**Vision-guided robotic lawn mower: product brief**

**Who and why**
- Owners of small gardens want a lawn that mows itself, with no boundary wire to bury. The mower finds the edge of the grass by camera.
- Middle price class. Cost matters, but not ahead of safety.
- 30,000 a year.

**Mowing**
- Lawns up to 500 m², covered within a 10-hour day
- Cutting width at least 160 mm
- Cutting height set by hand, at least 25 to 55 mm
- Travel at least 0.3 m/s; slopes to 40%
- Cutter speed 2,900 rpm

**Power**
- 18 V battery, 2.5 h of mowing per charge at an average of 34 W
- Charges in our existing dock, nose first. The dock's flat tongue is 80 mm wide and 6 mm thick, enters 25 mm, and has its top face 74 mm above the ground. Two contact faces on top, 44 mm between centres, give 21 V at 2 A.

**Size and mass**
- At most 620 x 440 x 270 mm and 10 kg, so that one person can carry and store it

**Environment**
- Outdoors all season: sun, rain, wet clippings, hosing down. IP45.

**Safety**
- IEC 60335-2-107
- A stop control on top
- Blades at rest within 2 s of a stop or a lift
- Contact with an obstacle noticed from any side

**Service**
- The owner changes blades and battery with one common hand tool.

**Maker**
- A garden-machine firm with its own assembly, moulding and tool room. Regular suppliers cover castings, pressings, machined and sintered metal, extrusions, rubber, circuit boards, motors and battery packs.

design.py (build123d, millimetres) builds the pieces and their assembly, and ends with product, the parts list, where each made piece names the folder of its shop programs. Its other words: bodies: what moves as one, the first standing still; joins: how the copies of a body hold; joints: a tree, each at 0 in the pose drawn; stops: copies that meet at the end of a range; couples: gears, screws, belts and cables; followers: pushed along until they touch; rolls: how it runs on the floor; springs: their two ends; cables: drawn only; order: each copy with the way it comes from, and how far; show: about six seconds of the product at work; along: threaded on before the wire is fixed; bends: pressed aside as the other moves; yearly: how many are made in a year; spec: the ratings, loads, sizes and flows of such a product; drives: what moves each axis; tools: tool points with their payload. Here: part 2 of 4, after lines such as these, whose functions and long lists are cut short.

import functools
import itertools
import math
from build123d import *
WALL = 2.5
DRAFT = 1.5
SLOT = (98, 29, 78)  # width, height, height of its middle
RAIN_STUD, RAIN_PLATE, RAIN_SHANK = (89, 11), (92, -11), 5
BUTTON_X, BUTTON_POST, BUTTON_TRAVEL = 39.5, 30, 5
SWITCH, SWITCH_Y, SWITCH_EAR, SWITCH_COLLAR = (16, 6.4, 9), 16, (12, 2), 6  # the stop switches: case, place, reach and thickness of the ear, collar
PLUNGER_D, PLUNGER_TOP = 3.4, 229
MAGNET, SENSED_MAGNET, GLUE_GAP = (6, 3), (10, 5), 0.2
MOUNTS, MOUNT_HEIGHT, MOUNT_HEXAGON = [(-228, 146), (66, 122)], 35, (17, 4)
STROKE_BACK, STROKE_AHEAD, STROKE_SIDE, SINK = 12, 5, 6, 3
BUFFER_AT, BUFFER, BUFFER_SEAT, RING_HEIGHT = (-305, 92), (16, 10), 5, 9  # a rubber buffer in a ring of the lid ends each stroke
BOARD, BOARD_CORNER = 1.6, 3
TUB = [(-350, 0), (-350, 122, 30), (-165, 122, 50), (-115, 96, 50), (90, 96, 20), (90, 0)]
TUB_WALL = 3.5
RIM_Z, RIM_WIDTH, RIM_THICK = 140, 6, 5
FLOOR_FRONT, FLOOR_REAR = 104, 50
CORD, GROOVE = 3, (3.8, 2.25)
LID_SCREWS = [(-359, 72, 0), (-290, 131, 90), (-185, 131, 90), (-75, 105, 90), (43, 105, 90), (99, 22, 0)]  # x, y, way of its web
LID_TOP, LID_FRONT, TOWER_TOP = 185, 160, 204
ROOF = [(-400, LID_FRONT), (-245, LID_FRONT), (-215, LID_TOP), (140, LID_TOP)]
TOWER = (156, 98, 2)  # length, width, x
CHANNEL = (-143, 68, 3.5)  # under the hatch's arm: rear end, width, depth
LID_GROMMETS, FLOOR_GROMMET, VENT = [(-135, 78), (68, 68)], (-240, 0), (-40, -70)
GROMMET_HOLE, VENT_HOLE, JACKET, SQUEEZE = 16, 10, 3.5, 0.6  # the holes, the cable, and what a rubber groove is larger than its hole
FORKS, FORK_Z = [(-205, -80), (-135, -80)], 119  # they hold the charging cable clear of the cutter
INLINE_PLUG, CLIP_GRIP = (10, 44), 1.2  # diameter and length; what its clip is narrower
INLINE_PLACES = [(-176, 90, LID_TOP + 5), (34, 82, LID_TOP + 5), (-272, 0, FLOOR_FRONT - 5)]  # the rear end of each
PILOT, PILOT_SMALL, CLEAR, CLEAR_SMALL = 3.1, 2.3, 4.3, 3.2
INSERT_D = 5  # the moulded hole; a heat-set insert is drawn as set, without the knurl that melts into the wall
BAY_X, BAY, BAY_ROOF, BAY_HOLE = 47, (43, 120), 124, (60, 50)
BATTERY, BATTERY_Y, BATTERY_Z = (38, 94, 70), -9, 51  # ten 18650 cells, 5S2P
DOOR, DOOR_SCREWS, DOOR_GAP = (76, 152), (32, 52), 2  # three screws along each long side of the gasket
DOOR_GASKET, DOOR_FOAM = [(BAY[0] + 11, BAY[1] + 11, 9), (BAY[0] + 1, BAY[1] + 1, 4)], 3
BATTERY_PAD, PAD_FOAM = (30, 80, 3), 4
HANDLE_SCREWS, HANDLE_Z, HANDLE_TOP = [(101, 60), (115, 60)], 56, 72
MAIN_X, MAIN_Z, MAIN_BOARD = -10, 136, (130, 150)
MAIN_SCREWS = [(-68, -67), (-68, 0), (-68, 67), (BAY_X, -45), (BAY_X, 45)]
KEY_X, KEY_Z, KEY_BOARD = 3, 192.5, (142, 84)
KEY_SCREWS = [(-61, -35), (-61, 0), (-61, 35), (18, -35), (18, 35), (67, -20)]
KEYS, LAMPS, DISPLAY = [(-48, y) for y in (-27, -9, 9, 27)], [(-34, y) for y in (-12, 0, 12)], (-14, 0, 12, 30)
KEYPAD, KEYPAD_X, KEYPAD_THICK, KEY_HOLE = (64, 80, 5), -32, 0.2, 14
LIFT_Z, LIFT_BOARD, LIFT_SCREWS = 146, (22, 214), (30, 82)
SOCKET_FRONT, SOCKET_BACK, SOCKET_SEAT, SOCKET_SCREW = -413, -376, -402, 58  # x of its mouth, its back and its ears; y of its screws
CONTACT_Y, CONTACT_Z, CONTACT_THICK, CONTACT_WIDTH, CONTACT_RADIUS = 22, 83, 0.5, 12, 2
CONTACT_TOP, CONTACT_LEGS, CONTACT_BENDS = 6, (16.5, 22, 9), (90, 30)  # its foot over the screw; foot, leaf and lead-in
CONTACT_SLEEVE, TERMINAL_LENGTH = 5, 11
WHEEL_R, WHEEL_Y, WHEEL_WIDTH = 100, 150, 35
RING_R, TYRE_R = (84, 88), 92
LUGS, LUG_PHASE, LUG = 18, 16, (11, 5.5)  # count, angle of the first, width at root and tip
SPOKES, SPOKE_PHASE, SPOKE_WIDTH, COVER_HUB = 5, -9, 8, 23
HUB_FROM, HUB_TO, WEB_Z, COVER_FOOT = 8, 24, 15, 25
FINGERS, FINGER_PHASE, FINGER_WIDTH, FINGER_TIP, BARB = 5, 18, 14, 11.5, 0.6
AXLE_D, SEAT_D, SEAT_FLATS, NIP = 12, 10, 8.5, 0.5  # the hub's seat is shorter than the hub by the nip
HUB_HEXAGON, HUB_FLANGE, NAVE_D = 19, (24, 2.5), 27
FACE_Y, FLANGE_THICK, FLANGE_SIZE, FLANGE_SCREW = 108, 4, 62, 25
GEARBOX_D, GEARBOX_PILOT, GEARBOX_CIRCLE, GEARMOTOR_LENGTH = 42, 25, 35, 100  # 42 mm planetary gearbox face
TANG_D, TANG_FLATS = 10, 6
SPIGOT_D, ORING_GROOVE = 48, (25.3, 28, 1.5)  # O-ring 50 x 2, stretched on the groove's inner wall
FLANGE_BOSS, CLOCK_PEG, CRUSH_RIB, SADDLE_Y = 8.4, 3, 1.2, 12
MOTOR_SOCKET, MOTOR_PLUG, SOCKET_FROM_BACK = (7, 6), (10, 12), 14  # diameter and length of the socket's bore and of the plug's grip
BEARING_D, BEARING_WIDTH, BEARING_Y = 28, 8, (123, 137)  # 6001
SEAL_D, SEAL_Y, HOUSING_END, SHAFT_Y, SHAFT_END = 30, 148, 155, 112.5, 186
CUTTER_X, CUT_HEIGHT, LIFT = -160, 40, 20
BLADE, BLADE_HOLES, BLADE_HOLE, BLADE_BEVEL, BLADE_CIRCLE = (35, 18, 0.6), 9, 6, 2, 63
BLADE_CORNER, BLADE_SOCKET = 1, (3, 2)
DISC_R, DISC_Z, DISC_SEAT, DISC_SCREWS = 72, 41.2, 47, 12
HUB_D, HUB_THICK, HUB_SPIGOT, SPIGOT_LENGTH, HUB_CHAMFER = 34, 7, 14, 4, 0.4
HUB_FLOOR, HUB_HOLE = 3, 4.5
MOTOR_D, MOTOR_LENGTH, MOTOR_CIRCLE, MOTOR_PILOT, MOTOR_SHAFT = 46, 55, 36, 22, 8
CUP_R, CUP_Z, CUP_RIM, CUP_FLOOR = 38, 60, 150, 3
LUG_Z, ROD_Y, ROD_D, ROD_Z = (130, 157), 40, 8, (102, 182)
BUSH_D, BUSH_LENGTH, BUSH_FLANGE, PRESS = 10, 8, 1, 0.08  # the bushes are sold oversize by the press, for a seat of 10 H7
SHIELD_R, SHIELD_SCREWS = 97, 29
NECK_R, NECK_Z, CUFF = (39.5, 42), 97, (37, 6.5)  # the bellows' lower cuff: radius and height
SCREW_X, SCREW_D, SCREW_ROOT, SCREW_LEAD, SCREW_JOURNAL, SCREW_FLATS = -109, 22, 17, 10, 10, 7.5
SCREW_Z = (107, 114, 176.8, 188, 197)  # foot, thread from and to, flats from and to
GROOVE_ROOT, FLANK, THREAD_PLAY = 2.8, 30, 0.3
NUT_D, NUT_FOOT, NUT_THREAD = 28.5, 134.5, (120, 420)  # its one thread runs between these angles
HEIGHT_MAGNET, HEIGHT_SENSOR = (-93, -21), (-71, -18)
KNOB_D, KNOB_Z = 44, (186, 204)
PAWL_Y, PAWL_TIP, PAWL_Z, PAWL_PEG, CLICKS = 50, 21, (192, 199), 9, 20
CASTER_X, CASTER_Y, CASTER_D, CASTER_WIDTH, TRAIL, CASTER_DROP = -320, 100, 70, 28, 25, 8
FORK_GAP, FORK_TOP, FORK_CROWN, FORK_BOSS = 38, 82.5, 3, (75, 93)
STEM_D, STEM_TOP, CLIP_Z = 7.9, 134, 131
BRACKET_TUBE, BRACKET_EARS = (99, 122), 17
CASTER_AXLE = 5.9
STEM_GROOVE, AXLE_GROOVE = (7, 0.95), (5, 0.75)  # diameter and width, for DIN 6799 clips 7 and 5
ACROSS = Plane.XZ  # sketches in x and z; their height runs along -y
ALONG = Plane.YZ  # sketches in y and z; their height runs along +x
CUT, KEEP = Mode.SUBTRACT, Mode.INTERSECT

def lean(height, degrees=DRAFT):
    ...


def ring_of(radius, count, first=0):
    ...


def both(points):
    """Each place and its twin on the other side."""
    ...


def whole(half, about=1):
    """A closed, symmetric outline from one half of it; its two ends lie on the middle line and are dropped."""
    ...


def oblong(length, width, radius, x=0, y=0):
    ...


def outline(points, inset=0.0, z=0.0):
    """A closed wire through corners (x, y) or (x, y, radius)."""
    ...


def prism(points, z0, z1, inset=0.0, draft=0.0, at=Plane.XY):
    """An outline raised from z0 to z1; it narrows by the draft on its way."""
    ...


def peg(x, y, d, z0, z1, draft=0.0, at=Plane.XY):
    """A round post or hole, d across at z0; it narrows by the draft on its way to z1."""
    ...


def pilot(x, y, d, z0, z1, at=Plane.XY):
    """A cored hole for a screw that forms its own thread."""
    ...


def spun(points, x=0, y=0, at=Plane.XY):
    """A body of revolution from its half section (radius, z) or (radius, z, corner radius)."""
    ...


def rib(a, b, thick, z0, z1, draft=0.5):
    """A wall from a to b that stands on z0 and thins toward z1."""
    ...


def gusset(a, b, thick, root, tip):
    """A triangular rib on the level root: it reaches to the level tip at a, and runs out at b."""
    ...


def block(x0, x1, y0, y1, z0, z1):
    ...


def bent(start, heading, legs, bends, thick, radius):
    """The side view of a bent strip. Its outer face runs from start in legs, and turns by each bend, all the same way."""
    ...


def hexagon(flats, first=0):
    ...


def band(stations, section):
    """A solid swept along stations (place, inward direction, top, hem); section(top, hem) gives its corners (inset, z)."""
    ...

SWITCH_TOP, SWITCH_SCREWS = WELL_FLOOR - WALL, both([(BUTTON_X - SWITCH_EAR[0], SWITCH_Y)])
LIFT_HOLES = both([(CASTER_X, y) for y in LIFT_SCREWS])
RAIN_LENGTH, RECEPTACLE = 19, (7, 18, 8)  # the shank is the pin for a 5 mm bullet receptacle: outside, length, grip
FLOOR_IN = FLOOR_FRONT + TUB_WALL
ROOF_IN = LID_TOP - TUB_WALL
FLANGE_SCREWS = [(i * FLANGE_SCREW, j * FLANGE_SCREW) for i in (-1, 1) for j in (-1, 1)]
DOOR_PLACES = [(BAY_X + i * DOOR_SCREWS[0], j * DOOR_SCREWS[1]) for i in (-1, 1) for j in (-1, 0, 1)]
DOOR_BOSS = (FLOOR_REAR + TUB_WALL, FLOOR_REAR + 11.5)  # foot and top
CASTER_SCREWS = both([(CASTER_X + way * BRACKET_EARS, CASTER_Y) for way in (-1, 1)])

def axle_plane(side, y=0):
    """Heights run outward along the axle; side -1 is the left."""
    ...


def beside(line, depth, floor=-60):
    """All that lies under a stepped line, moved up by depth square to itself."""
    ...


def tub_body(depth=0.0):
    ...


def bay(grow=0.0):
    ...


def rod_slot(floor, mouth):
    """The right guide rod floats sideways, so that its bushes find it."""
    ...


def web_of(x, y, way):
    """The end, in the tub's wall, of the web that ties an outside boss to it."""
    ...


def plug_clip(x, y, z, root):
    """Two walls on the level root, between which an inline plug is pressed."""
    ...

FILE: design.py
@functools.cache
def make_tub():
    """Sealed tub: seal groove, axle collars, battery bay, caster towers and the cutter's opening."""
    rim = RIM_Z - RIM_THICK
    casters = both([(CASTER_X, CASTER_Y)])
    with BuildPart() as tub:
        add(tub_body())
        add(prism(whole(TUB), RIM_Z, rim, inset=-RIM_WIDTH, draft=DRAFT))
        # outside: lid bosses, handle pillars, ears for the shell mounts, axle collars
        for x, y, way in both(LID_SCREWS):
            add([peg(x, y, 9, RIM_Z, RIM_Z - 14, DRAFT), rib((x, y), web_of(x, y, way), 2, rim + 1, RIM_Z - 13)])
        add([peg(x, y, 11, RIM_Z, HANDLE_TOP, 1) for x, y in both(HANDLE_SCREWS)] + [rib((x, y), (TUB[-1][0] - 4, y), 4, RIM_Z, HANDLE_TOP, 0.9) for x, y in both(HANDLE_SCREWS[1:])])
        for (x, y), wall in zip(both(MOUNTS), (122, 122, 94, 94)):
            root, tip = math.copysign(wall - 1, y), y + math.copysign(10, y)
            add(prism([(x - 16, root), (x - 13, tip, 5), (x + 13, tip, 5), (x + 16, root)], RIM_Z, RIM_Z - 4, draft=DRAFT))
            add([rib((x + dx, y - 5), (x + dx, y + 5), 2.4, RIM_Z, RIM_Z + MOUNT_HEXAGON[1], 6) for dx in (-MOUNT_HEXAGON[0] / 2 - 1.3, MOUNT_HEXAGON[0] / 2 + 1.3)])  # they keep the mount from turning
            add([gusset((x + dx, root - math.copysign(1, y)), (x + dx, y + math.copysign(4, y)), 2.4, RIM_Z - 3.5, RIM_Z - 28) for dx in (-7.5, 7.5)])
        for side in (-1, 1):
            face = axle_plane(side, FACE_Y)
            add([peg(0, 0, 56, 0, -15, -0.5, face)] + [peg(u, v, FLANGE_BOSS, 0, -15, -0.5, face) for u, v in FLANGE_SCREWS] + [face * rib((u * 0.75, v * 0.75), (u, v), 2, -15, -1) for u, v in FLANGE_SCREWS])
        add(tub_body(TUB_WALL), mode=CUT)
        # inside
        add([bay(TUB_WALL), peg(CUTTER_X, 0, 2 * NECK_R[1], FLOOR_FRONT, NECK_Z, 0.5), peg(SCREW_X, 0, 23, FLOOR_IN, SCREW_Z[1] - 1, DRAFT)])
        add([peg(x, y, 23, FLOOR_IN, STEM_TOP + 6.5, 1) for x, y in casters] + [peg(x, y, 8, FLOOR_IN, FLOOR_IN + 10, 1) for x, y in CASTER_SCREWS])
        add([peg(SCREW_X, y, 14, z0, z1, 1) for y in (-ROD_Y, ROD_Y) for z0, z1 in ((FLOOR_IN, LUG_Z[0] - LIFT), (FLOOR_FRONT, ROD_Z[0] - WALL))])
        add([peg(x, y, 10, *DOOR_BOSS, DRAFT) for x, y in DOOR_PLACES] + [rib((x, y), (TUB[-1][0] - 4, y), 6, *DOOR_BOSS) for x, y in DOOR_PLACES if x > BAY_X])  # the rear ones are tied to the wall
        add([peg(x, y, 13, FLOOR_IN, BAY_ROOF + TUB_WALL, DRAFT) for x, y in MAIN_SCREWS if x < 0])
        add([peg(x, y, 6.5, BAY_ROOF + TUB_WALL, MAIN_Z, 1) for x, y in MAIN_SCREWS])
        add([rib((x, -y), (x, y), 2, FLOOR_IN, FLOOR_IN + 8) for x, y in ((-275, 119.5), (-230, 119.5), (-85, 93.5))] + [rib((-345.5, y), (-230, y), 2, FLOOR_IN, FLOOR_IN + 8) for y in (-45, 45)] + [rib((-35, -92), (-35, 92), 2, FLOOR_REAR + TUB_WALL, FLOOR_REAR + 15)])
        add([rib((x, y - 5), (x, y + 5), 2.2, FLOOR_IN, FORK_Z + 7) for x, y in FORKS] + plug_clip(*INLINE_PLACES[2], FLOOR_FRONT))
        add([rib((-18, y), (18, y), 2.6, FLOOR_REAR + TUB_WALL, WHEEL_R - 11) - peg(0, 0, GEARBOX_D - 1.8, -20, 20, at=axle_plane(1)) for y in (-SADDLE_Y, SADDLE_Y)])  # saddles for the wheel motors
        # hollows and holes
        add([bay(), peg(CUTTER_X, 0, 2 * NECK_R[0], NECK_Z, FLOOR_IN, -0.5), peg(SCREW_X, 0, SCREW_ROOT + 0.3, SCREW_Z[0], SCREW_Z[1], -1)], mode=CUT)
        add([peg(x, y, 18, FLOOR_FRONT, STEM_TOP + 4, 1) for x, y in casters] + [peg(x, y, 8, FLOOR_FRONT, BAY_ROOF, DRAFT) for x, y in MAIN_SCREWS if x < 0], mode=CUT)
        add(prism(whole(TUB), RIM_Z - GROOVE[1], RIM_Z, inset=-GROOVE[0]) - prism(whole(TUB), RIM_Z - GROOVE[1], RIM_Z), mode=CUT)
        add([pilot(x, y, PILOT, RIM_Z, RIM_Z - 11.5) for x, y, _ in both(LID_SCREWS)] + [pilot(x, y, PILOT, HANDLE_TOP, HANDLE_TOP + 12) for x, y in both(HANDLE_SCREWS)], mode=CUT)
        add([peg(x, y, 6, RIM_Z, HANDLE_TOP + 12 + WALL, 1) for x, y in both(HANDLE_SCREWS)], mode=CUT)
        add([pilot(x, y, PILOT, FLOOR_FRONT, FLOOR_FRONT + 11) for x, y in CASTER_SCREWS] + [pilot(x, y, PILOT_SMALL, MAIN_Z, MAIN_Z - 9) for x, y in MAIN_SCREWS], mode=CUT)
        add([peg(x, y, CLEAR, RIM_Z - 5, RIM_Z) for x, y in both(MOUNTS)] + [peg(x, y, INSERT_D, FLOOR_REAR, FLOOR_REAR + 9) for x, y in DOOR_PLACES], mode=CUT)
        add([peg(SCREW_X, -ROD_Y, ROD_D - PRESS, ROD_Z[0], LUG_Z[0]), rod_slot(ROD_Z[0], LUG_Z[0]), peg(*FLOOR_GROMMET, GROMMET_HOLE, FLOOR_FRONT, FLOOR_IN), prism(oblong(13, 14, 2, *BAY_HOLE), BAY_ROOF, BAY_ROOF + TUB_WALL, draft=1)], mode=CUT)
        add([prism(oblong(6, JACKET + 0.1, 0, x, y), FORK_Z - JACKET / 2, FORK_Z + 8, draft=-0.5) for x, y in FORKS], mode=CUT)
        for side in (-1, 1):
            add([peg(0, 0, SPIGOT_D + 0.65, 0, -18, 0.5, axle_plane(side, FACE_Y))] + [pilot(u, v, PILOT, 0, -12.5, axle_plane(side, FACE_Y)) for u, v in FLANGE_SCREWS], mode=CUT)
    return tub.part


def lid_body(depth=0.0):
    walls = prism(whole(TUB), RIM_Z - 4, LID_TOP + 5, inset=TUB_WALL + 0.2 + depth, draft=DRAFT) & beside(ROOF, -depth)
    walls -= prism(oblong(120, CHANNEL[1], 6, CHANNEL[0] - 60), LID_TOP - CHANNEL[2] - depth, LID_TOP + 1, inset=-0.6 * depth, draft=-30)
    return walls + prism(oblong(*TOWER[:2], 10, TOWER[2]), TOWER_TOP - depth, LID_TOP - 8, inset=depth, draft=-DRAFT)


@functools.cache
def make_lid():
    """Closes the tub; its tower carries the keypad, and two drained rings take the shell's buffers."""
    tower_in = TOWER_TOP - TUB_WALL
    long, wide, ring_top = BUFFER[0] + STROKE_BACK + STROKE_AHEAD, BUFFER[0] + 2 * STROKE_SIDE, LID_FRONT + RING_HEIGHT
    with BuildPart() as lid:
        add(lid_body() - block(-400, 140, -200, 200, 100, RIM_Z))
        add([prism(whole(TUB), RIM_Z, RIM_Z + TUB_WALL, inset=-RIM_WIDTH, draft=DRAFT), prism(whole(TUB), RIM_Z, RIM_Z - 3, inset=TUB_WALL + 0.3, draft=5)])
        add([peg(x, y, 11, RIM_Z, RIM_Z + TUB_WALL, DRAFT) for x, y, _ in both(LID_SCREWS)])
        add(lid_body(TUB_WALL), mode=CUT)
        for x, y in both([(BUFFER_AT[0] + (STROKE_BACK - STROKE_AHEAD) / 2, BUFFER_AT[1])]):
            ring = oblong(long, wide, wide / 2 - 0.5, x, y)
            add(prism(ring, LID_FRONT, ring_top, inset=-2.8, draft=1) - [prism(ring, LID_FRONT, ring_top, draft=-1), prism(oblong(10, 3, 0, x - long / 2, y), LID_FRONT, ring_top, draft=-1)])
        add([wall for place in INLINE_PLACES[:2] for wall in plug_clip(*place, LID_TOP)])
        add([peg(SCREW_X, y, 14, ROOF_IN, LUG_Z[1] + LIFT, 1) for y in (-ROD_Y, ROD_Y)] + [peg(SCREW_X, 0, 18, ROOF_IN, SCREW_Z[2] + 0.5, DRAFT)])
        add([peg(x, y, 6.5, tower_in, KEY_Z + BOARD, 1) for x, y in KEY_SCREWS] + [peg(x, y, 6.5, LID_FRONT - TUB_WALL, LIFT_Z, 1) for x, y in LIFT_HOLES])
        add([peg(SCREW_X, y, 6.5, LID_TOP, PAWL_Z[0], 1) for y in (PAWL_Y, PAWL_Y + PAWL_PEG)] + [peg(SCREW_X, PAWL_Y + PAWL_PEG, 3, PAWL_Z[0], PAWL_Z[1], 0.5)])
        add([peg(x, y, CLEAR, RIM_Z, RIM_Z + TUB_WALL) for x, y, _ in both(LID_SCREWS)] + [peg(x, y, GROMMET_HOLE, ROOF_IN, LID_TOP) for x, y in LID_GROMMETS] + [peg(*VENT, VENT_HOLE, ROOF_IN, LID_TOP)], mode=CUT)
        add([peg(SCREW_X, -ROD_Y, ROD_D + 0.15, LUG_Z[1] + LIFT, ROD_Z[1] + 0.6), rod_slot(ROD_Z[1] + 0.6, LUG_Z[1] + LIFT)], mode=CUT)
        add([peg(SCREW_X, 0, SCREW_JOURNAL + 0.3, SCREW_Z[2], LID_TOP), peg(SCREW_X, 0, SCREW_JOURNAL + 3.3, LID_TOP - 2.6, LID_TOP)], mode=CUT)  # gland for an O-ring 10 x 2
        add([pilot(x, y, PILOT_SMALL, KEY_Z, TOWER_TOP - 1.2) for x, y in KEY_SCREWS] + [pilot(x, y, PILOT_SMALL, LIFT_Z, LIFT_Z + 10) for x, y in LIFT_HOLES], mode=CUT)
        add([pilot(SCREW_X, PAWL_Y, PILOT_SMALL, PAWL_Z[0], LID_TOP - 1), peg(SCREW_X, PAWL_Y + PAWL_PEG, 3, ROOF_IN, PAWL_Z[0] - 2, 1)], mode=CUT)
        add([peg(x, y, KEY_HOLE, tower_in, TOWER_TOP, 1) for x, y in KEYS] + [peg(x, y, 3, tower_in, TOWER_TOP) for x, y in LAMPS] + [prism(oblong(*DISPLAY[2:], 1, *DISPLAY[:2]), tower_in, TOWER_TOP)], mode=CUT)
        with Locations((SCREW_X, 0, LID_TOP)):
            with PolarLocations(KNOB_D / 2 + 4, SCREW_LEAD):  # a tick for each millimetre of height
                Box(5, 1, 0.8, mode=CUT)
    return lid.part


def make_keypad_film():
    with BuildPart() as film:
        with BuildSketch():
            RectangleRounded(*KEYPAD)
        extrude(amount=KEYPAD_THICK)
    return film.part


def make_battery_door():
    """Its ribs carry the battery, and its six pads set the gasket's squeeze."""
    face = FLOOR_REAR - DOOR_GAP
    with BuildPart() as door:
        with BuildSketch(Plane((BAY_X, 0, face))):
            RectangleRounded(*DOOR, 8)
        extrude(amount=-TUB_WALL, taper=DRAFT)
        add([peg(x, y, 9, face, FLOOR_REAR, DRAFT) for x, y in DOOR_PLACES])
        add([rib((BAY_X + dx, -BAY[1] / 2 + 2), (BAY_X + dx, BAY[1] / 2 - 2), 1.8, face, BATTERY_Z) for dx in (-12, 0, 12)])
        add([rib((BAY_X - 19, y), (BAY_X + 19, y), 1.8, face, BATTERY_Z + 8) for y in (BATTERY_Y - BATTERY[1] / 2 - 1.3, BATTERY_Y + BATTERY[1] / 2 + 1.3)])
        add([rib((x, BATTERY_Y - 36), (x, BATTERY_Y + 36), 1.6, face, BATTERY_Z + 6) for x in (BAY_X - BATTERY[0] / 2 - 1.1, BAY_X + BATTERY[0] / 2 + 1.1)])
        add([peg(x, y, CLEAR, face - TUB_WALL, FLOOR_REAR) for x, y in DOOR_PLACES], mode=CUT)
    return door.part


def make_door_gasket():
    with BuildPart() as gasket:
        with BuildSketch():
            RectangleRounded(*DOOR_GASKET[0])
            RectangleRounded(*DOOR_GASKET[1], mode=CUT)
        extrude(amount=DOOR_FOAM)
    return gasket.part


def make_battery_pad():
    with BuildPart() as pad:
        with BuildSketch():
            RectangleRounded(*BATTERY_PAD)
        extrude(amount=PAD_FOAM)
    return pad.part


def make_handle():
    """A ribbed carrying bar under the tail, screwed to four pillars of the tub."""
    (x, y), top = HANDLE_SCREWS[0], HANDLE_TOP
    loop = [(x - 10, y + 11, 9), (x + 35, y + 11, 22), (x + 35, -y - 11, 22), (x - 10, -y - 11, 9), (x - 10, 11 - y, 9), (x + 16, 11 - y, 10), (x + 16, y - 11, 10), (x - 10, y - 11, 9)]  # it ends ahead of the tail skirt by more than the shell's stroke
    with BuildPart() as handle:
        add(prism(loop, HANDLE_Z, top, draft=DRAFT))
        fillet(handle.edges().group_by(Axis.Z)[-1], 3)
        add(prism(loop, HANDLE_Z, top - 3, inset=3, draft=DRAFT), mode=CUT)
        add([rib((x + 18, v), (x + 33, v), 2, top - 2, HANDLE_Z + 1) for v in (-30, 0, 30)])
        add([peg(u, v, CLEAR, top - 3, top) for u, v in both(HANDLE_SCREWS)], mode=CUT)
    return handle.part


def make_socket():
    """The throat behind the nose slot that guides the dock's tongue to the contacts; it floats with the bumper."""
    mouth = oblong(SLOT[0], SLOT[1] - 2, 11, 0, SLOT[2])
    feet = [side * CONTACT_Y + way * (CONTACT_WIDTH / 2 + 0.9) for side in (-1, 1) for way in (-1, 1)]
    with BuildPart() as socket:
        add([prism(mouth, SOCKET_SEAT, x, inset=-WALL, draft=0.8, at=ALONG) for x in (SOCKET_FRONT, SOCKET_BACK + WALL)])
        add(prism(oblong(2 * SOCKET_SCREW + 12, 16, 6, 0, SLOT[2]), SOCKET_SEAT, SOCKET_SEAT + WALL, draft=DRAFT, at=ALONG))
        add(prism(mouth, SOCKET_FRONT, SOCKET_BACK, draft=0.8, at=ALONG), mode=CUT)
        add([prism(oblong(1.6, 16, 0, y, CONTACT_Z + 1), SOCKET_BACK, SOCKET_BACK - 2, draft=2, at=ALONG) for y in feet])  # they keep the contacts from turning
        add([peg(y, CONTACT_Z, CONTACT_SLEEVE - PRESS / 2, SOCKET_BACK, SOCKET_BACK + WALL, at=ALONG) for y in (-CONTACT_Y, CONTACT_Y)], mode=CUT)
        add([peg(y, SLOT[2], CLEAR, SOCKET_SEAT, SOCKET_SEAT + WALL, at=ALONG) for y in (-SOCKET_SCREW, SOCKET_SCREW)], mode=CUT)
    return socket.part


def make_contact():
    """A leaf spring with a lead-in, under which the dock's tongue slides; its foot lies against x = 0, with its screw at the origin."""
    with BuildPart() as contact:
        add(prism(bent((0, CONTACT_TOP), -90, CONTACT_LEGS, [-bend for bend in CONTACT_BENDS], CONTACT_THICK, CONTACT_RADIUS), -CONTACT_WIDTH / 2, CONTACT_WIDTH / 2, at=ACROSS))
        add(peg(0, 0, CLEAR_SMALL, -CONTACT_THICK, 0, at=ALONG), mode=CUT)
    return contact.part


# ================================================================ wheel drive
def oring_groove(z, way):
    inner, outer, deep = ORING_GROOVE
    return spun([(inner, z), (outer, z), (outer, z + way * deep), (inner, z + way * deep)])


def make_motor_flange():
    """Takes the gearbox's pilot and screws; one spigot centres it in the tub, the other centres the axle housing. Two pegs astride a boss of the tub clock it."""
    astride = ring_of((FLANGE_BOSS + CLOCK_PEG) / 2 + 0.15, 2, 135)
    with BuildPart() as flange:
        with BuildSketch():
            RectangleRounded(FLANGE_SIZE, FLANGE_SIZE, 6.5)
        extrude(amount=FLANGE_THICK, taper=DRAFT)
        add(spun([(21.4, 0), (SPIGOT_D / 2, 0), (SPIGOT_D / 2 - 0.1, -4.5), (SPIGOT_D / 2 - 0.6, -5), (21.5, -5)]))
        add(spun([(21.6, FLANGE_THICK), (SPIGOT_D / 2 - 0.05, FLANGE_THICK), (SPIGOT_D / 2 - 0.05, FLANGE_THICK + 2), (SPIGOT_D / 2 - 0.5, FLANGE_THICK + 2.5), (21.7, FLANGE_THICK + 2.5)]))
        add([spun([(0, 0), (CLOCK_PEG / 2, 0), (CLOCK_PEG / 2 - 0.05, -3.4), (CLOCK_PEG / 2 - 0.6, -4), (0, -4)], FLANGE_SCREW + u, FLANGE_SCREW + v) for u, v in astride])
        add(oring_groove(0, 1), mode=CUT)
        add([peg(0, 0, GEARBOX_PILOT + 0.1, 0, FLANGE_THICK, -0.5)] + [peg(u, v, CLEAR + 0.2, 0, FLANGE_THICK) for u, v in FLANGE_SCREWS + ring_of(GEARBOX_CIRCLE / 2, 4)], mode=CUT)
    return flange.part


def make_axle_housing():
    """Two 6001 bearings stand against its middle shoulder, with a 12 x 30 x 7 lip seal outside them. Six crush ribs centre it on the flange's spigot without play."""
    base = FACE_Y + FLANGE_THICK
    first, second, end, bore = BEARING_Y[0] - base, BEARING_Y[1] - base, HOUSING_END - base, (BEARING_D - PRESS) / 2
    with BuildPart() as housing:
        with BuildSketch():
            RectangleRounded(FLANGE_SIZE, FLANGE_SIZE, 6.5)
        extrude(amount=FLANGE_THICK, taper=DRAFT)
        add(spun([(0, 1), (27, 1), (26.7, 9, 2), (bore + 3.7, 9, 1), (bore + 3.3, end), (0, end)]))
        add([gusset((u * 0.6, v * 0.6), (u, v), 2, 8.5, end - 8) for u, v in ring_of(26, 4)])
        add(spun([(0, 0), (SPIGOT_D / 2 + 0.3, 0), (SPIGOT_D / 2 + 0.27, 3), (SPIGOT_D / 2, 6), (bore + 0.7, 6), (bore + 0.3, first - 0.2), (bore, first + 0.6), (bore, first + BEARING_WIDTH), (bore - 1.5, first + BEARING_WIDTH),
                  (bore - 1.4, second), (bore, second), (bore, second + BEARING_WIDTH - 0.6), (bore + 0.3, second + BEARING_WIDTH + 0.2), (bore + 0.5, SEAL_Y - base), (SEAL_D / 2 - 0.06, SEAL_Y - base), (SEAL_D / 2 + 0.04, end - 1.2),
                  (SEAL_D / 2 + 0.4, end), (0, end)]), mode=CUT)
        add([spun([(0, 0.2), (0.3, 0.2), (CRUSH_RIB / 2, 1), (CRUSH_RIB / 2, 6.5), (0, 6.5)], u, v) for u, v in ring_of((SPIGOT_D + CRUSH_RIB) / 2 - 0.07, 6)])
        add([oring_groove(0, 1)] + [peg(u, v, CLEAR + 0.2, 0, FLANGE_THICK) for u, v in FLANGE_SCREWS], mode=CUT)
    return housing.part


COLLAR_END = BEARING_Y[0] - SHAFT_Y
CLIP_FROM = BEARING_Y[1] + BEARING_WIDTH + 0.2 - SHAFT_Y
FLATS_FROM, FLATS_TO, SHAFT_LENGTH = WHEEL_Y + HUB_FROM - SHAFT_Y, WHEEL_Y + HUB_TO - NIP - SHAFT_Y, SHAFT_END - SHAFT_Y
THREAD, PITCH, LEAD_IN, BREAK = 8, 1.25, 0.8, 0.4
COLLAR_D, CLIP_GROOVE, THREAD_RELIEF, TANG_SLOT = 16, (11.5, 1.1), (6.4, 2), (TANG_FLATS + 0.4, 8.5)  # groove for DIN 471 12 x 1


def make_wheel_shaft():
    """Its slot takes the gearbox's tang, its flats drive the wheel's hub, and an M8 nut clamps that against its shoulder."""
    r, (groove, wide), (relief, gap) = AXLE_D / 2, CLIP_GROOVE, THREAD_RELIEF
    with BuildPart() as shaft:
        with BuildSketch(Plane.XZ):
            Polygon((0, 0), (COLLAR_D / 2, 0), (COLLAR_D / 2, COLLAR_END), (r, COLLAR_END), (r, CLIP_FROM), (groove / 2, CLIP_FROM), (groove / 2, CLIP_FROM + wide), (r, CLIP_FROM + wide), (r, FLATS_FROM - BREAK),
                    (r - BREAK, FLATS_FROM), (SEAT_D / 2, FLATS_FROM), (SEAT_D / 2, FLATS_TO - BREAK), (SEAT_D / 2 - BREAK, FLATS_TO),
                    (relief / 2, FLATS_TO), (relief / 2, FLATS_TO + gap), (THREAD / 2, FLATS_TO + gap), (THREAD / 2, SHAFT_LENGTH - LEAD_IN), (THREAD / 2 - LEAD_IN, SHAFT_LENGTH), (0, SHAFT_LENGTH), align=None)
        revolve(axis=Axis.Z)
        add([block(-10, 10, -TANG_SLOT[0] / 2, TANG_SLOT[0] / 2, 0, TANG_SLOT[1])] + [block(-10, 10, y, y + 3, FLATS_FROM, FLATS_TO) for y in (SEAT_FLATS / 2, -SEAT_FLATS / 2 - 3)], mode=CUT)
    return shaft.part


def double_d(d, flats, z0, z1):
    return peg(0, 0, d, z0, z1) & block(-d, d, -flats / 2, flats / 2, z0, z1)


def hub_bore(z0, z1):
    return double_d(SEAT_D + 0.1, SEAT_FLATS + 0.1, z0, z1)


def make_wheel_hub():
    """Sintered steel core of the wheel: it takes the nut's clamp and the flats' torque, and hands that on by its hexagon."""
    with BuildPart() as hub:
        with BuildSketch(Plane.XY.offset(HUB_FROM)):
            Circle(HUB_FLANGE[0] / 2)
        extrude(amount=HUB_FLANGE[1])
        add(prism([(x, y, 1) for x, y in hexagon(HUB_HEXAGON)], HUB_FROM, HUB_TO))
        add(hub_bore(HUB_FROM, HUB_TO), mode=CUT)
    return hub.part


WEB_MID, LEDGE_Z = WEB_Z + 1.5, WEB_Z - 0.2


def finger_rooms(grow=0.0):
    """The wedges in which the cover's fingers hang."""
    return [prism(oblong(40, FINGER_WIDTH, 0, RING_R[0]), COVER_FOOT, FINGER_TIP, inset=-grow, draft=3).rotate(Axis.Z, FINGER_PHASE + 360 * k / FINGERS) for k in range(FINGERS)]


@functools.cache
def make_wheel():
    """Green wheel; the end of its rim shows as a ring between tyre and cover."""
    (inner, outer), nave, foot = RING_R, NAVE_D / 2, HUB_FROM + HUB_FLANGE[1]
    with BuildPart() as wheel:
        add(spun([(0, foot), (nave, foot), (nave + 0.2, WEB_Z), (inner + 1.1, WEB_Z), (inner + 1.3, 0), (outer - 0.2, 0), (outer, WEB_MID), (outer - 0.2, WHEEL_WIDTH + 1, 0.8), (inner + 0.2, WHEEL_WIDTH + 1, 0.8),
                  (inner + 0.04, WEB_Z + 3.8), (nave + 0.2, WEB_Z + 3.8), (nave, HUB_TO), (0, HUB_TO)]))
        windows = spun([(inner - 3.5, WEB_Z), (inner, WEB_Z), (inner + 0.04, WEB_Z + 3.8), (inner - 3.6, WEB_Z + 3.8)])
        add([windows & room for room in finger_rooms(0.6)], mode=CUT)
        add([rib((u * 0.15, v * 0.15), (u, v), 2, WEB_Z + 0.5, HUB_FROM + 0.5, 1) for u, v in ring_of(inner + 2, 10)])
        add([rib((u * 0.93, v * 0.93), (u, v), 2, WEB_Z + 2.5, COVER_FOOT - 0.05, 1) for u, v in ring_of(inner + 2, 10)])
        add(prism([(x, y, 1) for x, y in hexagon(HUB_HEXAGON)], 0, HUB_TO, inset=PRESS / 4), mode=CUT)
    return wheel.part


def make_tyre():
    """Tread with two staggered rows of lugs, moulded over the rim."""
    root, tip = LUG
    lug = [(TYRE_R - 2, -root / 2 - 0.7), (WHEEL_R - 0.05, -tip / 2, 1), (WHEEL_R - 0.05, tip / 2, 1), (TYRE_R - 2, root / 2 + 0.7)]
    outer = RING_R[1]
    with BuildPart() as tyre:
        add(spun([(outer - 0.2, 0), (TYRE_R - 0.3, 0), (TYRE_R, WEB_MID), (TYRE_R - 0.3, WHEEL_WIDTH), (outer - 0.19, WHEEL_WIDTH), (outer, WEB_MID)]))
        with PolarLocations(0, LUGS, LUG_PHASE):
            add(prism(lug, WEB_MID, WHEEL_WIDTH, draft=0.6))
        with PolarLocations(0, LUGS, LUG_PHASE + 180 / LUGS):
            add(prism(lug, WEB_MID, 0, draft=0.6))
    return tyre.part


def make_wheel_cover():
    """Closed cover with a round hub and five spokes; five barbed fingers snap through the wheel's web, and are freed from behind it."""
    r, barb, face = RING_R[0] - 0.2, RING_R[0] + BARB, WHEEL_WIDTH + 0.8
    half = math.radians(180 / SPOKES)
    edge = lambda x: x * math.tan(half) - SPOKE_WIDTH / 2 / math.cos(half)
    panel = [(COVER_HUB + 6, -edge(COVER_HUB + 6), 2), (r + 10, -edge(r + 10) - 2), (r + 10, edge(r + 10) + 2), (COVER_HUB + 6, edge(COVER_HUB + 6), 2)]
    with BuildPart() as cover:
        add(spun([(0, face + 4.2), (COVER_HUB - 1, face + 4.2, 3), (COVER_HUB + 2, face, 1), (r - 0.9, face), (r - 0.3, face - 0.6), (r + 0.05, LEDGE_Z), (barb, LEDGE_Z), (barb, LEDGE_Z - 0.6), (r - 0.3, FINGER_TIP), (r - 1.3, FINGER_TIP),
                  (r - 1.9, face - 3.6), (COVER_HUB + 1, face - 3.6), (COVER_HUB - 2.5, face + 1.7), (0, face + 1.7)]))
        add(peg(0, 0, 2 * WHEEL_R, FINGER_TIP, COVER_FOOT) - finger_rooms(), mode=CUT)
        with PolarLocations(0, SPOKES, SPOKE_PHASE + 180 / SPOKES):
            add(prism(panel, face, face - 1.6, draft=30) & peg(0, 0, 2 * r - 6, face, face - 1.6, 30), mode=CUT)
    return cover.part


# ================================================================ cutter and height adjuster
MOTOR_Z = CUP_Z + CUP_FLOOR
SHIELD_PLACES = ring_of(SHIELD_SCREWS, 4, 45)


def bush_seats(x, y, foot, top):
    """A bore with a seat for a flanged bush at each end."""
    r, deep = BUSH_D / 2, BUSH_LENGTH - BUSH_FLANGE + 0.2
    return spun([(0, foot), (r + 0.4, foot), (r, foot + 0.8), (r, foot + deep), (r - 0.5, foot + deep), (r - 0.35, top - deep), (r, top - deep), (r, top - 0.8), (r + 0.4, top), (0, top)], x, y)


NUT_X = SCREW_X - CUTTER_X
CUP_MAGNET = (HEIGHT_MAGNET[0] - CUTTER_X, HEIGHT_MAGNET[1])


def thread_level(angle):
    """The middle of the height screw's right-handed thread, so many degrees round from +x."""
    return CUP_RIM + SCREW_LEAD * (angle - 540) / 360


def thread(start, end, x=0, play=0.0):
    """The screw's groove between two angles; less its play, it is the nut's thread."""
    angles = [start + (end - start) * k / 12 for k in range(13)]
    root, crest, half = SCREW_ROOT / 2 + play, SCREW_D / 2 + 1, GROOVE_ROOT / 2 - play / 2
    flank = lean(crest - root, FLANK)
    return band([(Vector(x, 0), Vector(1, 0).rotate(Axis.Z, a), thread_level(a), 0) for a in angles], lambda z, _: [(root, z - half), (crest, z - half - flank), (crest, z + half + flank), (root, z + half)])


@functools.cache
def make_motor_cup():
    """Hangs on a ribbed arm, in which the nut stands in line between the two guide rods. A magnet on it tells the cutting height."""
    foot = CUP_R - lean(CUP_RIM - CUP_Z, 0.5)
    ends = LUG_Z[0] + BUSH_FLANGE, LUG_Z[1] - BUSH_FLANGE
    (start, end), bore = NUT_THREAD, SCREW_D / 2 + THREAD_PLAY
    with BuildPart() as cup:
        add(spun([(0, CUP_Z - 5), (10.4, CUP_Z - 5), (10.5, CUP_Z), (foot, CUP_Z), (CUP_R, CUP_RIM), (0, CUP_RIM)]))
        add(prism(whole([(0, 0), (0, CUP_R - 1), (NUT_X + 4, ROD_Y + 4), (NUT_X + 4, 0)]), CUP_RIM, CUP_RIM - WALL, draft=DRAFT))
        add([peg(NUT_X, 0, NUT_D, CUP_RIM, NUT_FOOT, 0.5), peg(*CUP_MAGNET, SENSED_MAGNET[0] + 4, CUP_RIM, CUP_RIM - SENSED_MAGNET[1] - WALL, 1), rib((NUT_X, CUP_MAGNET[1]), CUP_MAGNET, 2.4, CUP_RIM, CUP_RIM - 6)])
        for side in (-1, 1):
            add([peg(NUT_X, side * ROD_Y, 15.5, CUP_RIM, z, 0.5) for z in ends])
            add([rib((u, side * v), (NUT_X, side * ROD_Y), 2.4, CUP_RIM - 1, NUT_FOOT + 0.5) for u, v in ((10, 35), (NUT_X, bore))])
        add([spun([(0, MOTOR_Z), (foot - WALL, MOTOR_Z), (CUP_R - WALL, CUP_RIM), (0, CUP_RIM)]), peg(*CUP_MAGNET, SENSED_MAGNET[0] + GLUE_GAP, CUP_RIM - SENSED_MAGNET[1], CUP_RIM, -0.5)], mode=CUT)
        add(spun([(0, NUT_FOOT), (bore + 0.1, NUT_FOOT), (bore, thread_level((start + end) / 2)), (bore + 0.1, CUP_RIM), (0, CUP_RIM)], NUT_X), mode=CUT)
        add(thread(start, end, NUT_X, THREAD_PLAY))
        add([peg(x, y, 8, MOTOR_Z, MOTOR_Z + 10.5, 1) for x, y in SHIELD_PLACES])
        add([peg(0, 0, MOTOR_PILOT + 0.1, MOTOR_Z - 1.5, MOTOR_Z), peg(0, 0, 16, CUP_Z - 3.5, MOTOR_Z), peg(0, 0, MOTOR_SHAFT + 1.5, CUP_Z - 5, CUP_Z)], mode=CUT)  # seat of a lip seal 8 x 16 x 5
        add([peg(x, y, CLEAR, CUP_Z, MOTOR_Z) for x, y in ring_of(MOTOR_CIRCLE / 2, 4)] + [pilot(x, y, PILOT, CUP_Z, CUP_Z + 11.5) for x, y in SHIELD_PLACES], mode=CUT)
        add([bush_seats(NUT_X, y, *ends) for y in (-ROD_Y, ROD_Y)], mode=CUT)
    return cup.part


@functools.cache
def make_height_screw():
    """One turn lifts the cutter by 10 mm; its groove runs out at the top, where it enters the nut."""
    foot, start, end, flats, top = SCREW_Z
    with BuildPart() as screw:
        with BuildSketch(Plane.XZ):
            Polygon((7, foot), (SCREW_ROOT / 2, foot), (SCREW_ROOT / 2, start), (SCREW_D / 2, start + 3), (SCREW_D / 2, end - 1), (SCREW_JOURNAL / 2 + 2, end), (SCREW_JOURNAL / 2, end), (SCREW_JOURNAL / 2, top - 0.6), (SCREW_JOURNAL / 2 - 0.6, top),
                    (PILOT / 2 + 0.04, top), (PILOT / 2 - 0.07, top - 12), (0, top - 12), (0, top - 15), (2.1, top - 15), (2.3, end - 3), (6.4, end - 3), align=None)
        revolve(axis=Axis.Z)
        for start in range(-630, 1710, 180):
            add(thread(start, start + 180), mode=CUT)
        add([block(-10, 10, y, y + 3, flats, top) for y in (SCREW_FLATS / 2, -SCREW_FLATS / 2 - 3)], mode=CUT)
    return screw.part

def make_height_knob():
    """Fluted knob with a pointer; the pawl clicks into a flute at each half millimetre of height."""
    foot, top = KNOB_Z
    r, seat = KNOB_D / 2, SCREW_Z[4]
    with BuildPart() as knob:
        add(spun([(SCREW_JOURNAL / 2 + 0.22, LID_TOP + 0.3), (7.6, LID_TOP + 0.3), (7.8, top - WALL), (r - 3.4, top - WALL), (r - 3, foot), (r, foot), (r - 0.4, top, 1.5), (4.6, top), (4.4, seat + WALL), (CLEAR / 2, seat + WALL),
                  (CLEAR / 2, seat), (SCREW_JOURNAL / 2 + 0.05, seat)]))
        add([rib((-4.5, y), (4.5, y), 2.4, seat, SCREW_Z[3] + 2, 0.6) for y in (-SCREW_FLATS / 2 - 1.25, SCREW_FLATS / 2 + 1.25)])
        add([peg(x, y, 3.4, foot + 3, top + 1, -1) for x, y in ring_of(r + 0.2, CLICKS)], mode=CUT)
        add(prism([(-2.5, 10), (2.5, 10), (0, 18)], top, top + 0.6))
    return knob.part


def make_detent_pawl():
    """A springy reed whose tip stands in a flute of the knob."""
    reach = PAWL_Y - PAWL_TIP
    with BuildPart() as pawl:
        with BuildSketch(Plane.XY.offset(PAWL_Z[0])):
            with Locations((0, 0), (-PAWL_PEG, 0)):
                Circle(3.2)
            with Locations(((reach - PAWL_PEG) / 2, 0)):
                SlotOverall(reach + PAWL_PEG, 1.3)
            with Locations((0, 0), (-PAWL_PEG, 0)):
                Circle(CLEAR_SMALL / 2, mode=CUT)
        extrude(amount=PAWL_Z[1] - PAWL_Z[0], taper=0.5)
    return pawl.part


def bellows_line():
    """The middle of the bellows' wall, from the tub's neck down to the cup."""
    top, foot, near = NECK_Z - 1, CUP_Z + CUFF[1] + 1.5, NECK_R[1] + 0.6
    return [(near + (11 if k % 2 else 0), top - (top - foot) * k / 6) for k in range(7)]


def make_bellows():
    """Its collar is stretched over the tub's neck, and its cuff over the cup; a tie clamps each."""
    line, collar, (cuff, high) = bellows_line(), NECK_R[1] - 0.2, CUFF
    outer = [(r + 0.9, z) for r, z in line]
    inner = [(r - 1.5, z, 0.5 if 0 < k < len(line) - 1 else 0) for k, (r, z) in enumerate(line)]
    with BuildPart() as bellows:
        add(spun([(collar, FLOOR_FRONT), (collar + 1.8, FLOOR_FRONT), (collar + 1.8, outer[0][1] + 0.1)] + [(r, z, 1.2) for r, z in outer[1:-1]] + [outer[-1], (cuff + 1.8, CUP_Z + high - 0.5), (cuff + 1.8, CUP_Z), (cuff, CUP_Z), (cuff, CUP_Z + high), (cuff + 1.2, CUP_Z + high + 0.4)]
                 + inner[::-1] + [(collar, NECK_Z - 0.3)]))
    return bellows.part


def make_shield():
    """Covers the disc and rises and falls with it; its hem ends below the blades."""
    seat, hem = CUP_Z - WALL, CUT_HEIGHT - 3
    with BuildPart() as shield:
        add(spun([(23, CUP_Z), (80, CUP_Z, 10), (SHIELD_R, CUT_HEIGHT + 8), (SHIELD_R + 0.3, hem), (SHIELD_R - 2, hem), (SHIELD_R - 2.5, CUT_HEIGHT + 6), (79, seat, 7.5), (23, seat)]))
        add([peg(x, y, CLEAR, seat - 2, CUP_Z) for x, y in SHIELD_PLACES], mode=CUT)
    return shield.part


DISC_PLACES = ring_of(DISC_SCREWS, 3, 60)
BLADE_PLACES = ring_of(BLADE_CIRCLE, 3)
SET_SCREW_Z, HUB_SEAT = HUB_THICK / 2, HUB_FLOOR - SPIGOT_LENGTH


def make_disc_hub():
    """A central screw draws its floor against the motor shaft's end, and a set screw keys it to the flat; its spigot centres the disc."""
    with BuildPart() as hub:
        with BuildSketch(Plane.XZ):
            Polygon((MOTOR_SHAFT / 2, HUB_SEAT), (HUB_HOLE / 2, HUB_SEAT), (HUB_HOLE / 2, -SPIGOT_LENGTH), (HUB_SPIGOT / 2 - HUB_CHAMFER, -SPIGOT_LENGTH), (HUB_SPIGOT / 2, HUB_CHAMFER - SPIGOT_LENGTH), (HUB_SPIGOT / 2, 0), (HUB_D / 2, 0), (HUB_D / 2, HUB_THICK),
                    (MOTOR_SHAFT / 2 + HUB_CHAMFER, HUB_THICK), (MOTOR_SHAFT / 2, HUB_THICK - HUB_CHAMFER), align=None)
        revolve(axis=Axis.Z)
        add([peg(x, y, 4, 0, HUB_THICK) for x, y in DISC_PLACES] + [peg(0, SET_SCREW_Z, 4, 0, HUB_D, at=ALONG)], mode=CUT)
    return hub.part


def make_blade_disc():
    top, seat = DISC_Z + WALL, DISC_SEAT - WALL
    with BuildPart() as disc:
        add(spun([(HUB_SPIGOT / 2 + 0.05, DISC_SEAT - 0.5), (HUB_SPIGOT / 2 + 0.55, DISC_SEAT), (22, DISC_SEAT), (34, top), (DISC_R - 2.3, top), (DISC_R - 2.1, top + 4), (DISC_R - 0.2, top + 4), (DISC_R, DISC_Z), (33.5, DISC_Z), (21.5, seat), (HUB_SPIGOT / 2 + 0.05, seat)]))
        add([peg(x, y, 10, top, DISC_Z + 9, DRAFT) for x, y in BLADE_PLACES] + [rib((x * 0.4, y * 0.4), (x, y), 1.8, top, top + 3) for x, y in ring_of(DISC_R - 1.2, 6, 30)])
        add([peg(x, y, INSERT_D, DISC_Z, DISC_Z + 7) for x, y in BLADE_PLACES] + [peg(x, y, CLEAR + 0.2, seat, DISC_SEAT) for x, y in DISC_PLACES], mode=CUT)
    return disc.part


def make_blade():
    """Razor blade with two holes and two ground edges."""
    length, width, thick = BLADE
    with BuildPart() as blade:
        with BuildSketch():
            RectangleRounded(length, width, BLADE_CORNER)
            with Locations((-BLADE_HOLES, 0), (BLADE_HOLES, 0)):
                Circle(BLADE_HOLE / 2, mode=CUT)
        extrude(amount=thick)
        add(prism([(-width / 2, 0), (width / 2, 0), (width / 2 - BLADE_BEVEL, thick), (BLADE_BEVEL - width / 2, thick)], -length, length, at=ALONG), mode=KEEP)
    return blade.part


BLADE_SCREW_SECTION = [(0, -7.2), (1.5, -7.2), (2, -6.7), (2, -2.2), (1.6, -2.2), (1.6, -1.2), (BLADE_HOLE / 2 - 0.1, -1.2), (BLADE_HOLE / 2 - 0.1, 0), (4.4, 0), (4.4, 1.8), (3.6, 2.8), (0, 2.8)]


def make_blade_screw():
    """M4 shoulder screw: the blade swings on its shoulder."""
    return make_round(BLADE_SCREW_SECTION, *BLADE_SOCKET)


# ================================================================ casters
CASTER_Z = CASTER_D / 2
FORK_OUT = FORK_GAP / 2 + 3.2


def make_caster_fork():
    """It leaves the tread 9.5 mm under its crown and 5 mm at each side, for mud and clippings."""
    front, back, foot = -9.5, TRAIL + 10, CASTER_Z - 9
    with BuildPart() as fork:
        add(prism([(front, -FORK_OUT - 0.5, 6), (back, -FORK_OUT - 0.5, 2), (back, FORK_OUT + 0.5, 2), (front, FORK_OUT + 0.5, 6)], FORK_TOP, foot - 1, draft=0.6))
        add(prism([(front - 2, FORK_TOP + 1), (back + 2, FORK_TOP + 1), (back + 2, foot, 11), (TRAIL - 9, foot, 12), (front - 2, 68)], -30, 30, at=ACROSS), mode=KEEP)
        add(prism(oblong(140, FORK_GAP - 0.9, 0), FORK_TOP - FORK_CROWN, foot - 1, draft=-0.6) - prism(oblong(40, 60, 0, front - 16.5), FORK_TOP, 72, draft=1), mode=CUT)
        add([peg(0, 0, 15, FORK_TOP - 1, FORK_BOSS[1], 1), peg(0, 0, 15, FORK_TOP - 1, FORK_BOSS[0], 1), gusset((6, 0), (TRAIL - 1, 0), 2.4, FORK_TOP - 0.5, FORK_BOSS[1] - 1)])
        add([peg(0, 0, STEM_D - 0.06, *FORK_BOSS), peg(0, 0, STEM_D + 0.6, FORK_BOSS[1], FORK_BOSS[1] - 4, 6), peg(TRAIL, CASTER_Z, CASTER_AXLE + 0.1, -30, 30, at=ACROSS)], mode=CUT)
    return fork.part


STEM_SECTION = [(0, FORK_BOSS[0]), (STEM_D / 2 - 0.6, FORK_BOSS[0]), (STEM_D / 2, FORK_BOSS[0] + 1), (STEM_D / 2, FORK_BOSS[1]), (6, FORK_BOSS[1]), (6, BRACKET_TUBE[0] - 1), (STEM_D / 2, BRACKET_TUBE[0] - 1),
                (STEM_D / 2, STEM_TOP - 0.6), (STEM_D / 2 - 0.4, STEM_TOP), (0, STEM_TOP)]


def make_caster_stem():
    """Its collar carries the nose; when that is lifted it drops to its clip, and its magnet leaves the sensor."""
    with BuildPart() as stem:
        add(spun(STEM_SECTION))
        add(make_ring(STEM_GROOVE[0], 10, STEM_GROOVE[1]).translate((0, 0, CLIP_Z)), mode=CUT)
    return stem.part


def make_caster_bracket():
    foot, top = BRACKET_TUBE
    with BuildPart() as bracket:
        with BuildSketch(Plane.XY.offset(FLOOR_FRONT)):
            SlotOverall(2 * BRACKET_EARS + 12, 22)
        extrude(amount=-TUB_WALL, taper=DRAFT)
        add(spun([(0, foot), (7.8, foot), (8, FLOOR_FRONT - 1), (8.85, FLOOR_FRONT - 1), (8.8, FLOOR_FRONT + 3), (7.7, FLOOR_FRONT + 4), (7.5, top), (0, top)]))
        add([bush_seats(0, 0, foot, top)] + [peg(x, 0, CLEAR, FLOOR_FRONT - TUB_WALL, FLOOR_FRONT) for x in (-BRACKET_EARS, BRACKET_EARS)], mode=CUT)
    return bracket.part


def make_caster_wheel():
    r, half, bore = CASTER_D / 2, CASTER_WIDTH / 2, CASTER_AXLE / 2 + 0.1
    side = [(bore + 0.15, FORK_GAP / 2 - 0.5), (6, FORK_GAP / 2 - 0.5), (6.3, 1.4), (r - 3.9, 1.4), (r - 3.6, half), (r - 1.4, half, 1.5)]
    with BuildPart() as wheel:
        add(spun(side + [(r + 0.05, 0, 12)] + [(p[0], -p[1], *p[2:]) for p in side[::-1]] + [(bore, 0)]))
        add([rib((u * 0.16, v * 0.16), (u, v), 1.8, way, way * (half - 3)) for u, v in ring_of(r - 3, 6) for way in (-1, 1)])
    return wheel.part


AXLE_GRIP = 2 * FORK_OUT + 0.6
CASTER_AXLE_SECTION = [(0, -AXLE_GRIP - 3), (CASTER_AXLE / 2 - 0.5, -AXLE_GRIP - 3), (CASTER_AXLE / 2, -AXLE_GRIP - 2.4), (CASTER_AXLE / 2, 0), (5, 0), (5, 1.4), (4.4, 2), (0, 2)]


def make_caster_axle():
    with BuildPart() as axle:
        add(spun(CASTER_AXLE_SECTION))
        add(make_ring(AXLE_GROOVE[0], 10, AXLE_GROOVE[1]).translate((0, 0, -AXLE_GRIP - AXLE_GROOVE[1])), mode=CUT)
    return axle.part


# ================================================================ bought parts
def make_ring(bore, outside, length):
    with BuildPart() as ring:
        with BuildSketch():
            Circle(outside / 2)
            Circle(bore / 2, mode=CUT)
        extrude(amount=length)
    return ring.part


def make_race(bore, outside):
    with BuildPart() as race:
        add(make_ring(bore, outside, BEARING_WIDTH))
        chamfer(race.edges().filter_by(GeomType.CIRCLE), 0.3)
    return race.part


def make_round(section, socket=0.0, depth=0.0, nut=0.0):
    """A turned shape, with a hexagon socket in its top or a hexagon outside."""
    with BuildPart() as part:
        add(spun(section))
        if socket:
            with BuildSketch(Plane.XY.offset(max(p[1] for p in section))):
                RegularPolygon(socket / 2, 6, major_radius=False)
            extrude(amount=-depth, mode=CUT)
        if nut:
            with BuildSketch():
                RegularPolygon(nut / 2, 6, major_radius=False)
            extrude(amount=20, mode=KEEP)
    return part.part


def make_pan_screw(d, length, head, high, point):
    with BuildPart() as screw:
        add(spun([(0, -length), (0.1 * d if point > 1 else 0.38 * d, -length), (d / 2, point - length), (d / 2, 0), (head / 2, 0), (head / 2, 0.57 * high), (0.33 * head, high), (0, high)]))
        with BuildSketch(Plane.XY.offset(high)):
            Rectangle(d, 0.22 * d)
            Rectangle(0.22 * d, d)
        extrude(amount=-0.54 * high, mode=CUT)
    return screw.part


def make_tapping_screw(d, length):
    return make_pan_screw(d, length, round(1.9 * d, 1), 0.83 * d, 0.8 * d)


def make_cap_screw(length):
    return make_round([(0, -length), (1.55, -length), (2, 0.5 - length), (2, 0), (3.5, 0), (3.5, 3.6), (3.15, 4), (0, 4)], 3, 2.2)


def make_button_screw(length):
    return make_round([(0, -length), (1.55, -length), (2, 0.5 - length), (2, 0), (3.8, 0), (3.8, 0.4), (3.3, 1.1), (1.7, 2.2), (0, 2.2)], 2.5, 1.3)


def make_magnet(d, high):
    return make_round([(0, 0), (d / 2, 0), (d / 2, high), (0, high)])


def make_bush():
    bore = ROD_D / 2 + 0.05  # D11, as pressed in
    return make_round([(bore, 0), (7, 0), (7, BUSH_FLANGE), ((BUSH_D + PRESS) / 2, BUSH_FLANGE), ((BUSH_D + PRESS) / 2, BUSH_LENGTH), (bore, BUSH_LENGTH)])


def make_insert(length):
    return make_round([(2, 0), (2, -length), (INSERT_D / 2, -length), (INSERT_D / 2, 0)])


def make_clip(groove, outside, thick, mouth):
    with BuildPart() as clip:
        with BuildSketch():
            Circle(outside / 2)
            Circle(groove / 2, mode=CUT)
            with Locations((outside / 2, 0)):
                Rectangle(outside, mouth, mode=CUT)
        extrude(amount=thick)
    return clip.part


def make_ring_terminal():
    """Its crimp barrel points to -x."""
    with BuildPart() as terminal:
        with BuildSketch():
            Circle(3.5)
            with Locations((-4.5, 0)):
                Rectangle(9, 3)
            Circle(CLEAR_SMALL / 2, mode=CUT)
        extrude(amount=0.8)
        add(peg(0, 1.9, 3.4, -6, -TERMINAL_LENGTH, at=ALONG))
    return terminal.part


def make_terminal_boot():
    """Open on z = 0; it grips the nut, and covers the terminal to the end of its barrel."""
    with BuildPart() as boot:
        add([peg(0, 0, 10, 0, 8.5), block(-TERMINAL_LENGTH, 0, -3, 3, 0, 5)])
        add([peg(0, 0, 7.2, 0, 0.9), peg(0, 0, 5.8, 0, 7.5), block(-TERMINAL_LENGTH, 0, -1.8, 1.8, 0, 3.7)], mode=CUT)
    return boot.part


def make_receptacle():
    """Its mouth lies at the top; z = 0 is the end of the pin in it."""
    outside, length, grip = RECEPTACLE
    return make_round([(0, 0), (RAIN_SHANK / 2, 0), (RAIN_SHANK / 2, grip), (outside / 2, grip), (outside / 2, -3), (2, -5), (2, grip - length), (0, grip - length)])


def make_stop_switch():
    """Its face lies on z = 0, its ear points to -x and its leads leave at +x."""
    (length, width, high), (reach, thick) = SWITCH, SWITCH_EAR
    with BuildPart() as switch:
        add([prism(oblong(length, width, 1), 0, -high), prism(oblong(reach + width, width, 3, -reach / 2), 0, -thick), peg(0, 0, SWITCH_COLLAR, 0, WALL)])
        add([peg(0, 0, PLUNGER_D + 0.1, WALL, -2 - BUTTON_TRAVEL - 0.5), peg(-reach, 0, CLEAR_SMALL, 0, -thick)], mode=CUT)
    return switch.part


def make_plunger():
    top, r = PLUNGER_TOP - SWITCH_TOP, PLUNGER_D / 2
    return make_round([(0, -2), (r, -2), (r, top - 0.4), (r - 0.4, top), (0, top)])


def make_buffer():
    """Its face lies on z = 0; its screw's head sinks into it."""
    (d, high), seat = BUFFER, BUFFER_SEAT
    return make_round([(CLEAR / 2, 0), (d / 2, 0), (d / 2, high, 1), (4, high), (4, seat), (CLEAR / 2, seat)])


def make_cable_tie(bore):
    with BuildPart() as tie:
        add([make_ring(bore, bore + 2.4, 3.6), block(-bore / 2 - 5, -bore / 2 - 0.5, -2.5, 2.5, -0.7, 4.3)])
    return tie.part


def make_oring(bore, cord):
    with BuildPart() as ring:
        Torus((bore + cord) / 2, cord / 2)
    return ring.part


def make_lid_seal():
    path = outline(whole(TUB), -GROOVE[0] / 2)
    with BuildPart() as seal:
        with BuildSketch(Plane(path @ 0, z_dir=path % 0)):
            Circle(CORD / 2)
        sweep(path=path)
    return seal.part


def make_lip_seal(shaft, outside, width):
    r = outside / 2
    return make_round([(r, 0), (r, width), (shaft / 2 + 0.6, width), (shaft / 2 - 0.2, width - 2), (shaft / 2 - 0.2, 1.5), (shaft / 2 + 1.2, 1.5), (shaft / 2 + 1.2, width - 1.5), (r - 1.3, width - 1.5), (r - 1.3, 0)])


def make_grommet():
    """Its groove, from z = 0 down, takes the wall. It comes moulded on its lead, whose plugs pass the hole ahead of it."""
    r, bore = (GROMMET_HOLE + SQUEEZE) / 2, (JACKET - 0.5) / 2
    return make_round([(bore, 2), (r + 2, 2, 0.8), (r + 2, 0), (r, 0), (r, -TUB_WALL), (r + 1, -TUB_WALL), (r - 0.8, -5.8), (bore, -5.8)])


def make_vent():
    r = (VENT_HOLE + SQUEEZE) / 2
    return make_round([(0, 4), (7, 4, 1.5), (7, 0), (r, 0), (r, -TUB_WALL), (r + 0.4, -TUB_WALL), (4.6, -6), (3.8, -6), (3.8, 2), (0, 2)])


def make_inline_plug():
    """A mated pair, with a bend relief at each end; its cable is drawn right through it"""
    r, length = INLINE_PLUG[0] / 2, INLINE_PLUG[1]
    return make_round([(JACKET / 2, 0), (2.5, 0), (r - 1, 8), (r, 9), (r, length - 9), (r - 1, length - 8), (2.5, length), (JACKET / 2, length)])


def make_shell_mount():
    """Waisted rubber buffer: a tapped M4 hexagon below, an M4 stud above."""
    flats, high = MOUNT_HEXAGON
    with BuildPart() as mount:
        add(spun([(0, 0), (7.5, 0), (7.5, 8), (5, 13), (5, MOUNT_HEIGHT - 11), (7.5, MOUNT_HEIGHT - 6), (7.5, MOUNT_HEIGHT), (2, MOUNT_HEIGHT), (2, MOUNT_HEIGHT + 7), (0, MOUNT_HEIGHT + 7)]))
        add(prism(hexagon(flats, 30), 0, high))
        add(peg(0, 0, 4, 0, 7), mode=CUT)
    return mount.part


def make_motor_case(d, length, pilot, circle, shaft, gearbox=0):
    """The face lies at z = 0 and the shaft points to +z; a gear motor has a socket at its back, the other a boss for its lead."""
    with BuildPart() as case:
        neck = d / 2 - (1 if gearbox else 0)
        add(spun([(shaft / 2 + 0.05, 1.5), (pilot / 2, 1.5), (pilot / 2, 0), (d / 2, 0), (d / 2, -gearbox or -6), (neck - 0.3, -gearbox or -6), (neck - 0.3, 8 - length), (neck, 8 - length), (neck, -length, 1.5), (0, -length), (0, -20), (shaft / 2 + 0.05, -20)]))
        if gearbox:
            add(peg(0, SOCKET_FROM_BACK - length, MOTOR_PLUG[0], -neck - 2, 2 - neck, at=ALONG))
            add(peg(0, SOCKET_FROM_BACK - length, MOTOR_SOCKET[0], -neck - 2, MOTOR_SOCKET[1] - neck - 2, at=ALONG), mode=CUT)
        else:
            add(peg(14, 0, 8, 1 - length, -length - 2))
        add([peg(x, y, 4, 0, -8.5) for x, y in ring_of(circle / 2, 4)], mode=CUT)
    return case.part


def make_motor_plug():
    """Its nose goes into the socket from z = 0 down."""
    (nose, deep), (d, length) = MOTOR_SOCKET, MOTOR_PLUG
    return make_round([(0, -deep), (nose / 2, -deep), (nose / 2, 0), (d / 2, 0), (d / 2, length - 4), (3.5, length), (0, length)])


def make_gearmotor_output():
    """Its tang is chamfered, to find the wheel shaft's slot."""
    end, half = SHAFT_Y - FACE_Y + TANG_SLOT[1] - 0.5, TANG_FLATS / 2
    with BuildPart() as output:
        add(peg(0, 0, TANG_D, 0, end) & prism([(-half, 0), (half, 0), (half, end - 1), (half - 1, end), (1 - half, end), (-half, end - 1)], -TANG_D, TANG_D, at=ALONG))
        add(peg(0, 0, TANG_D, -19.9, SHAFT_Y - FACE_Y - 0.5))
    return output.part


CUTTER_SHAFT_END, END_TAP = MOTOR_Z - DISC_SEAT - HUB_SEAT, 9
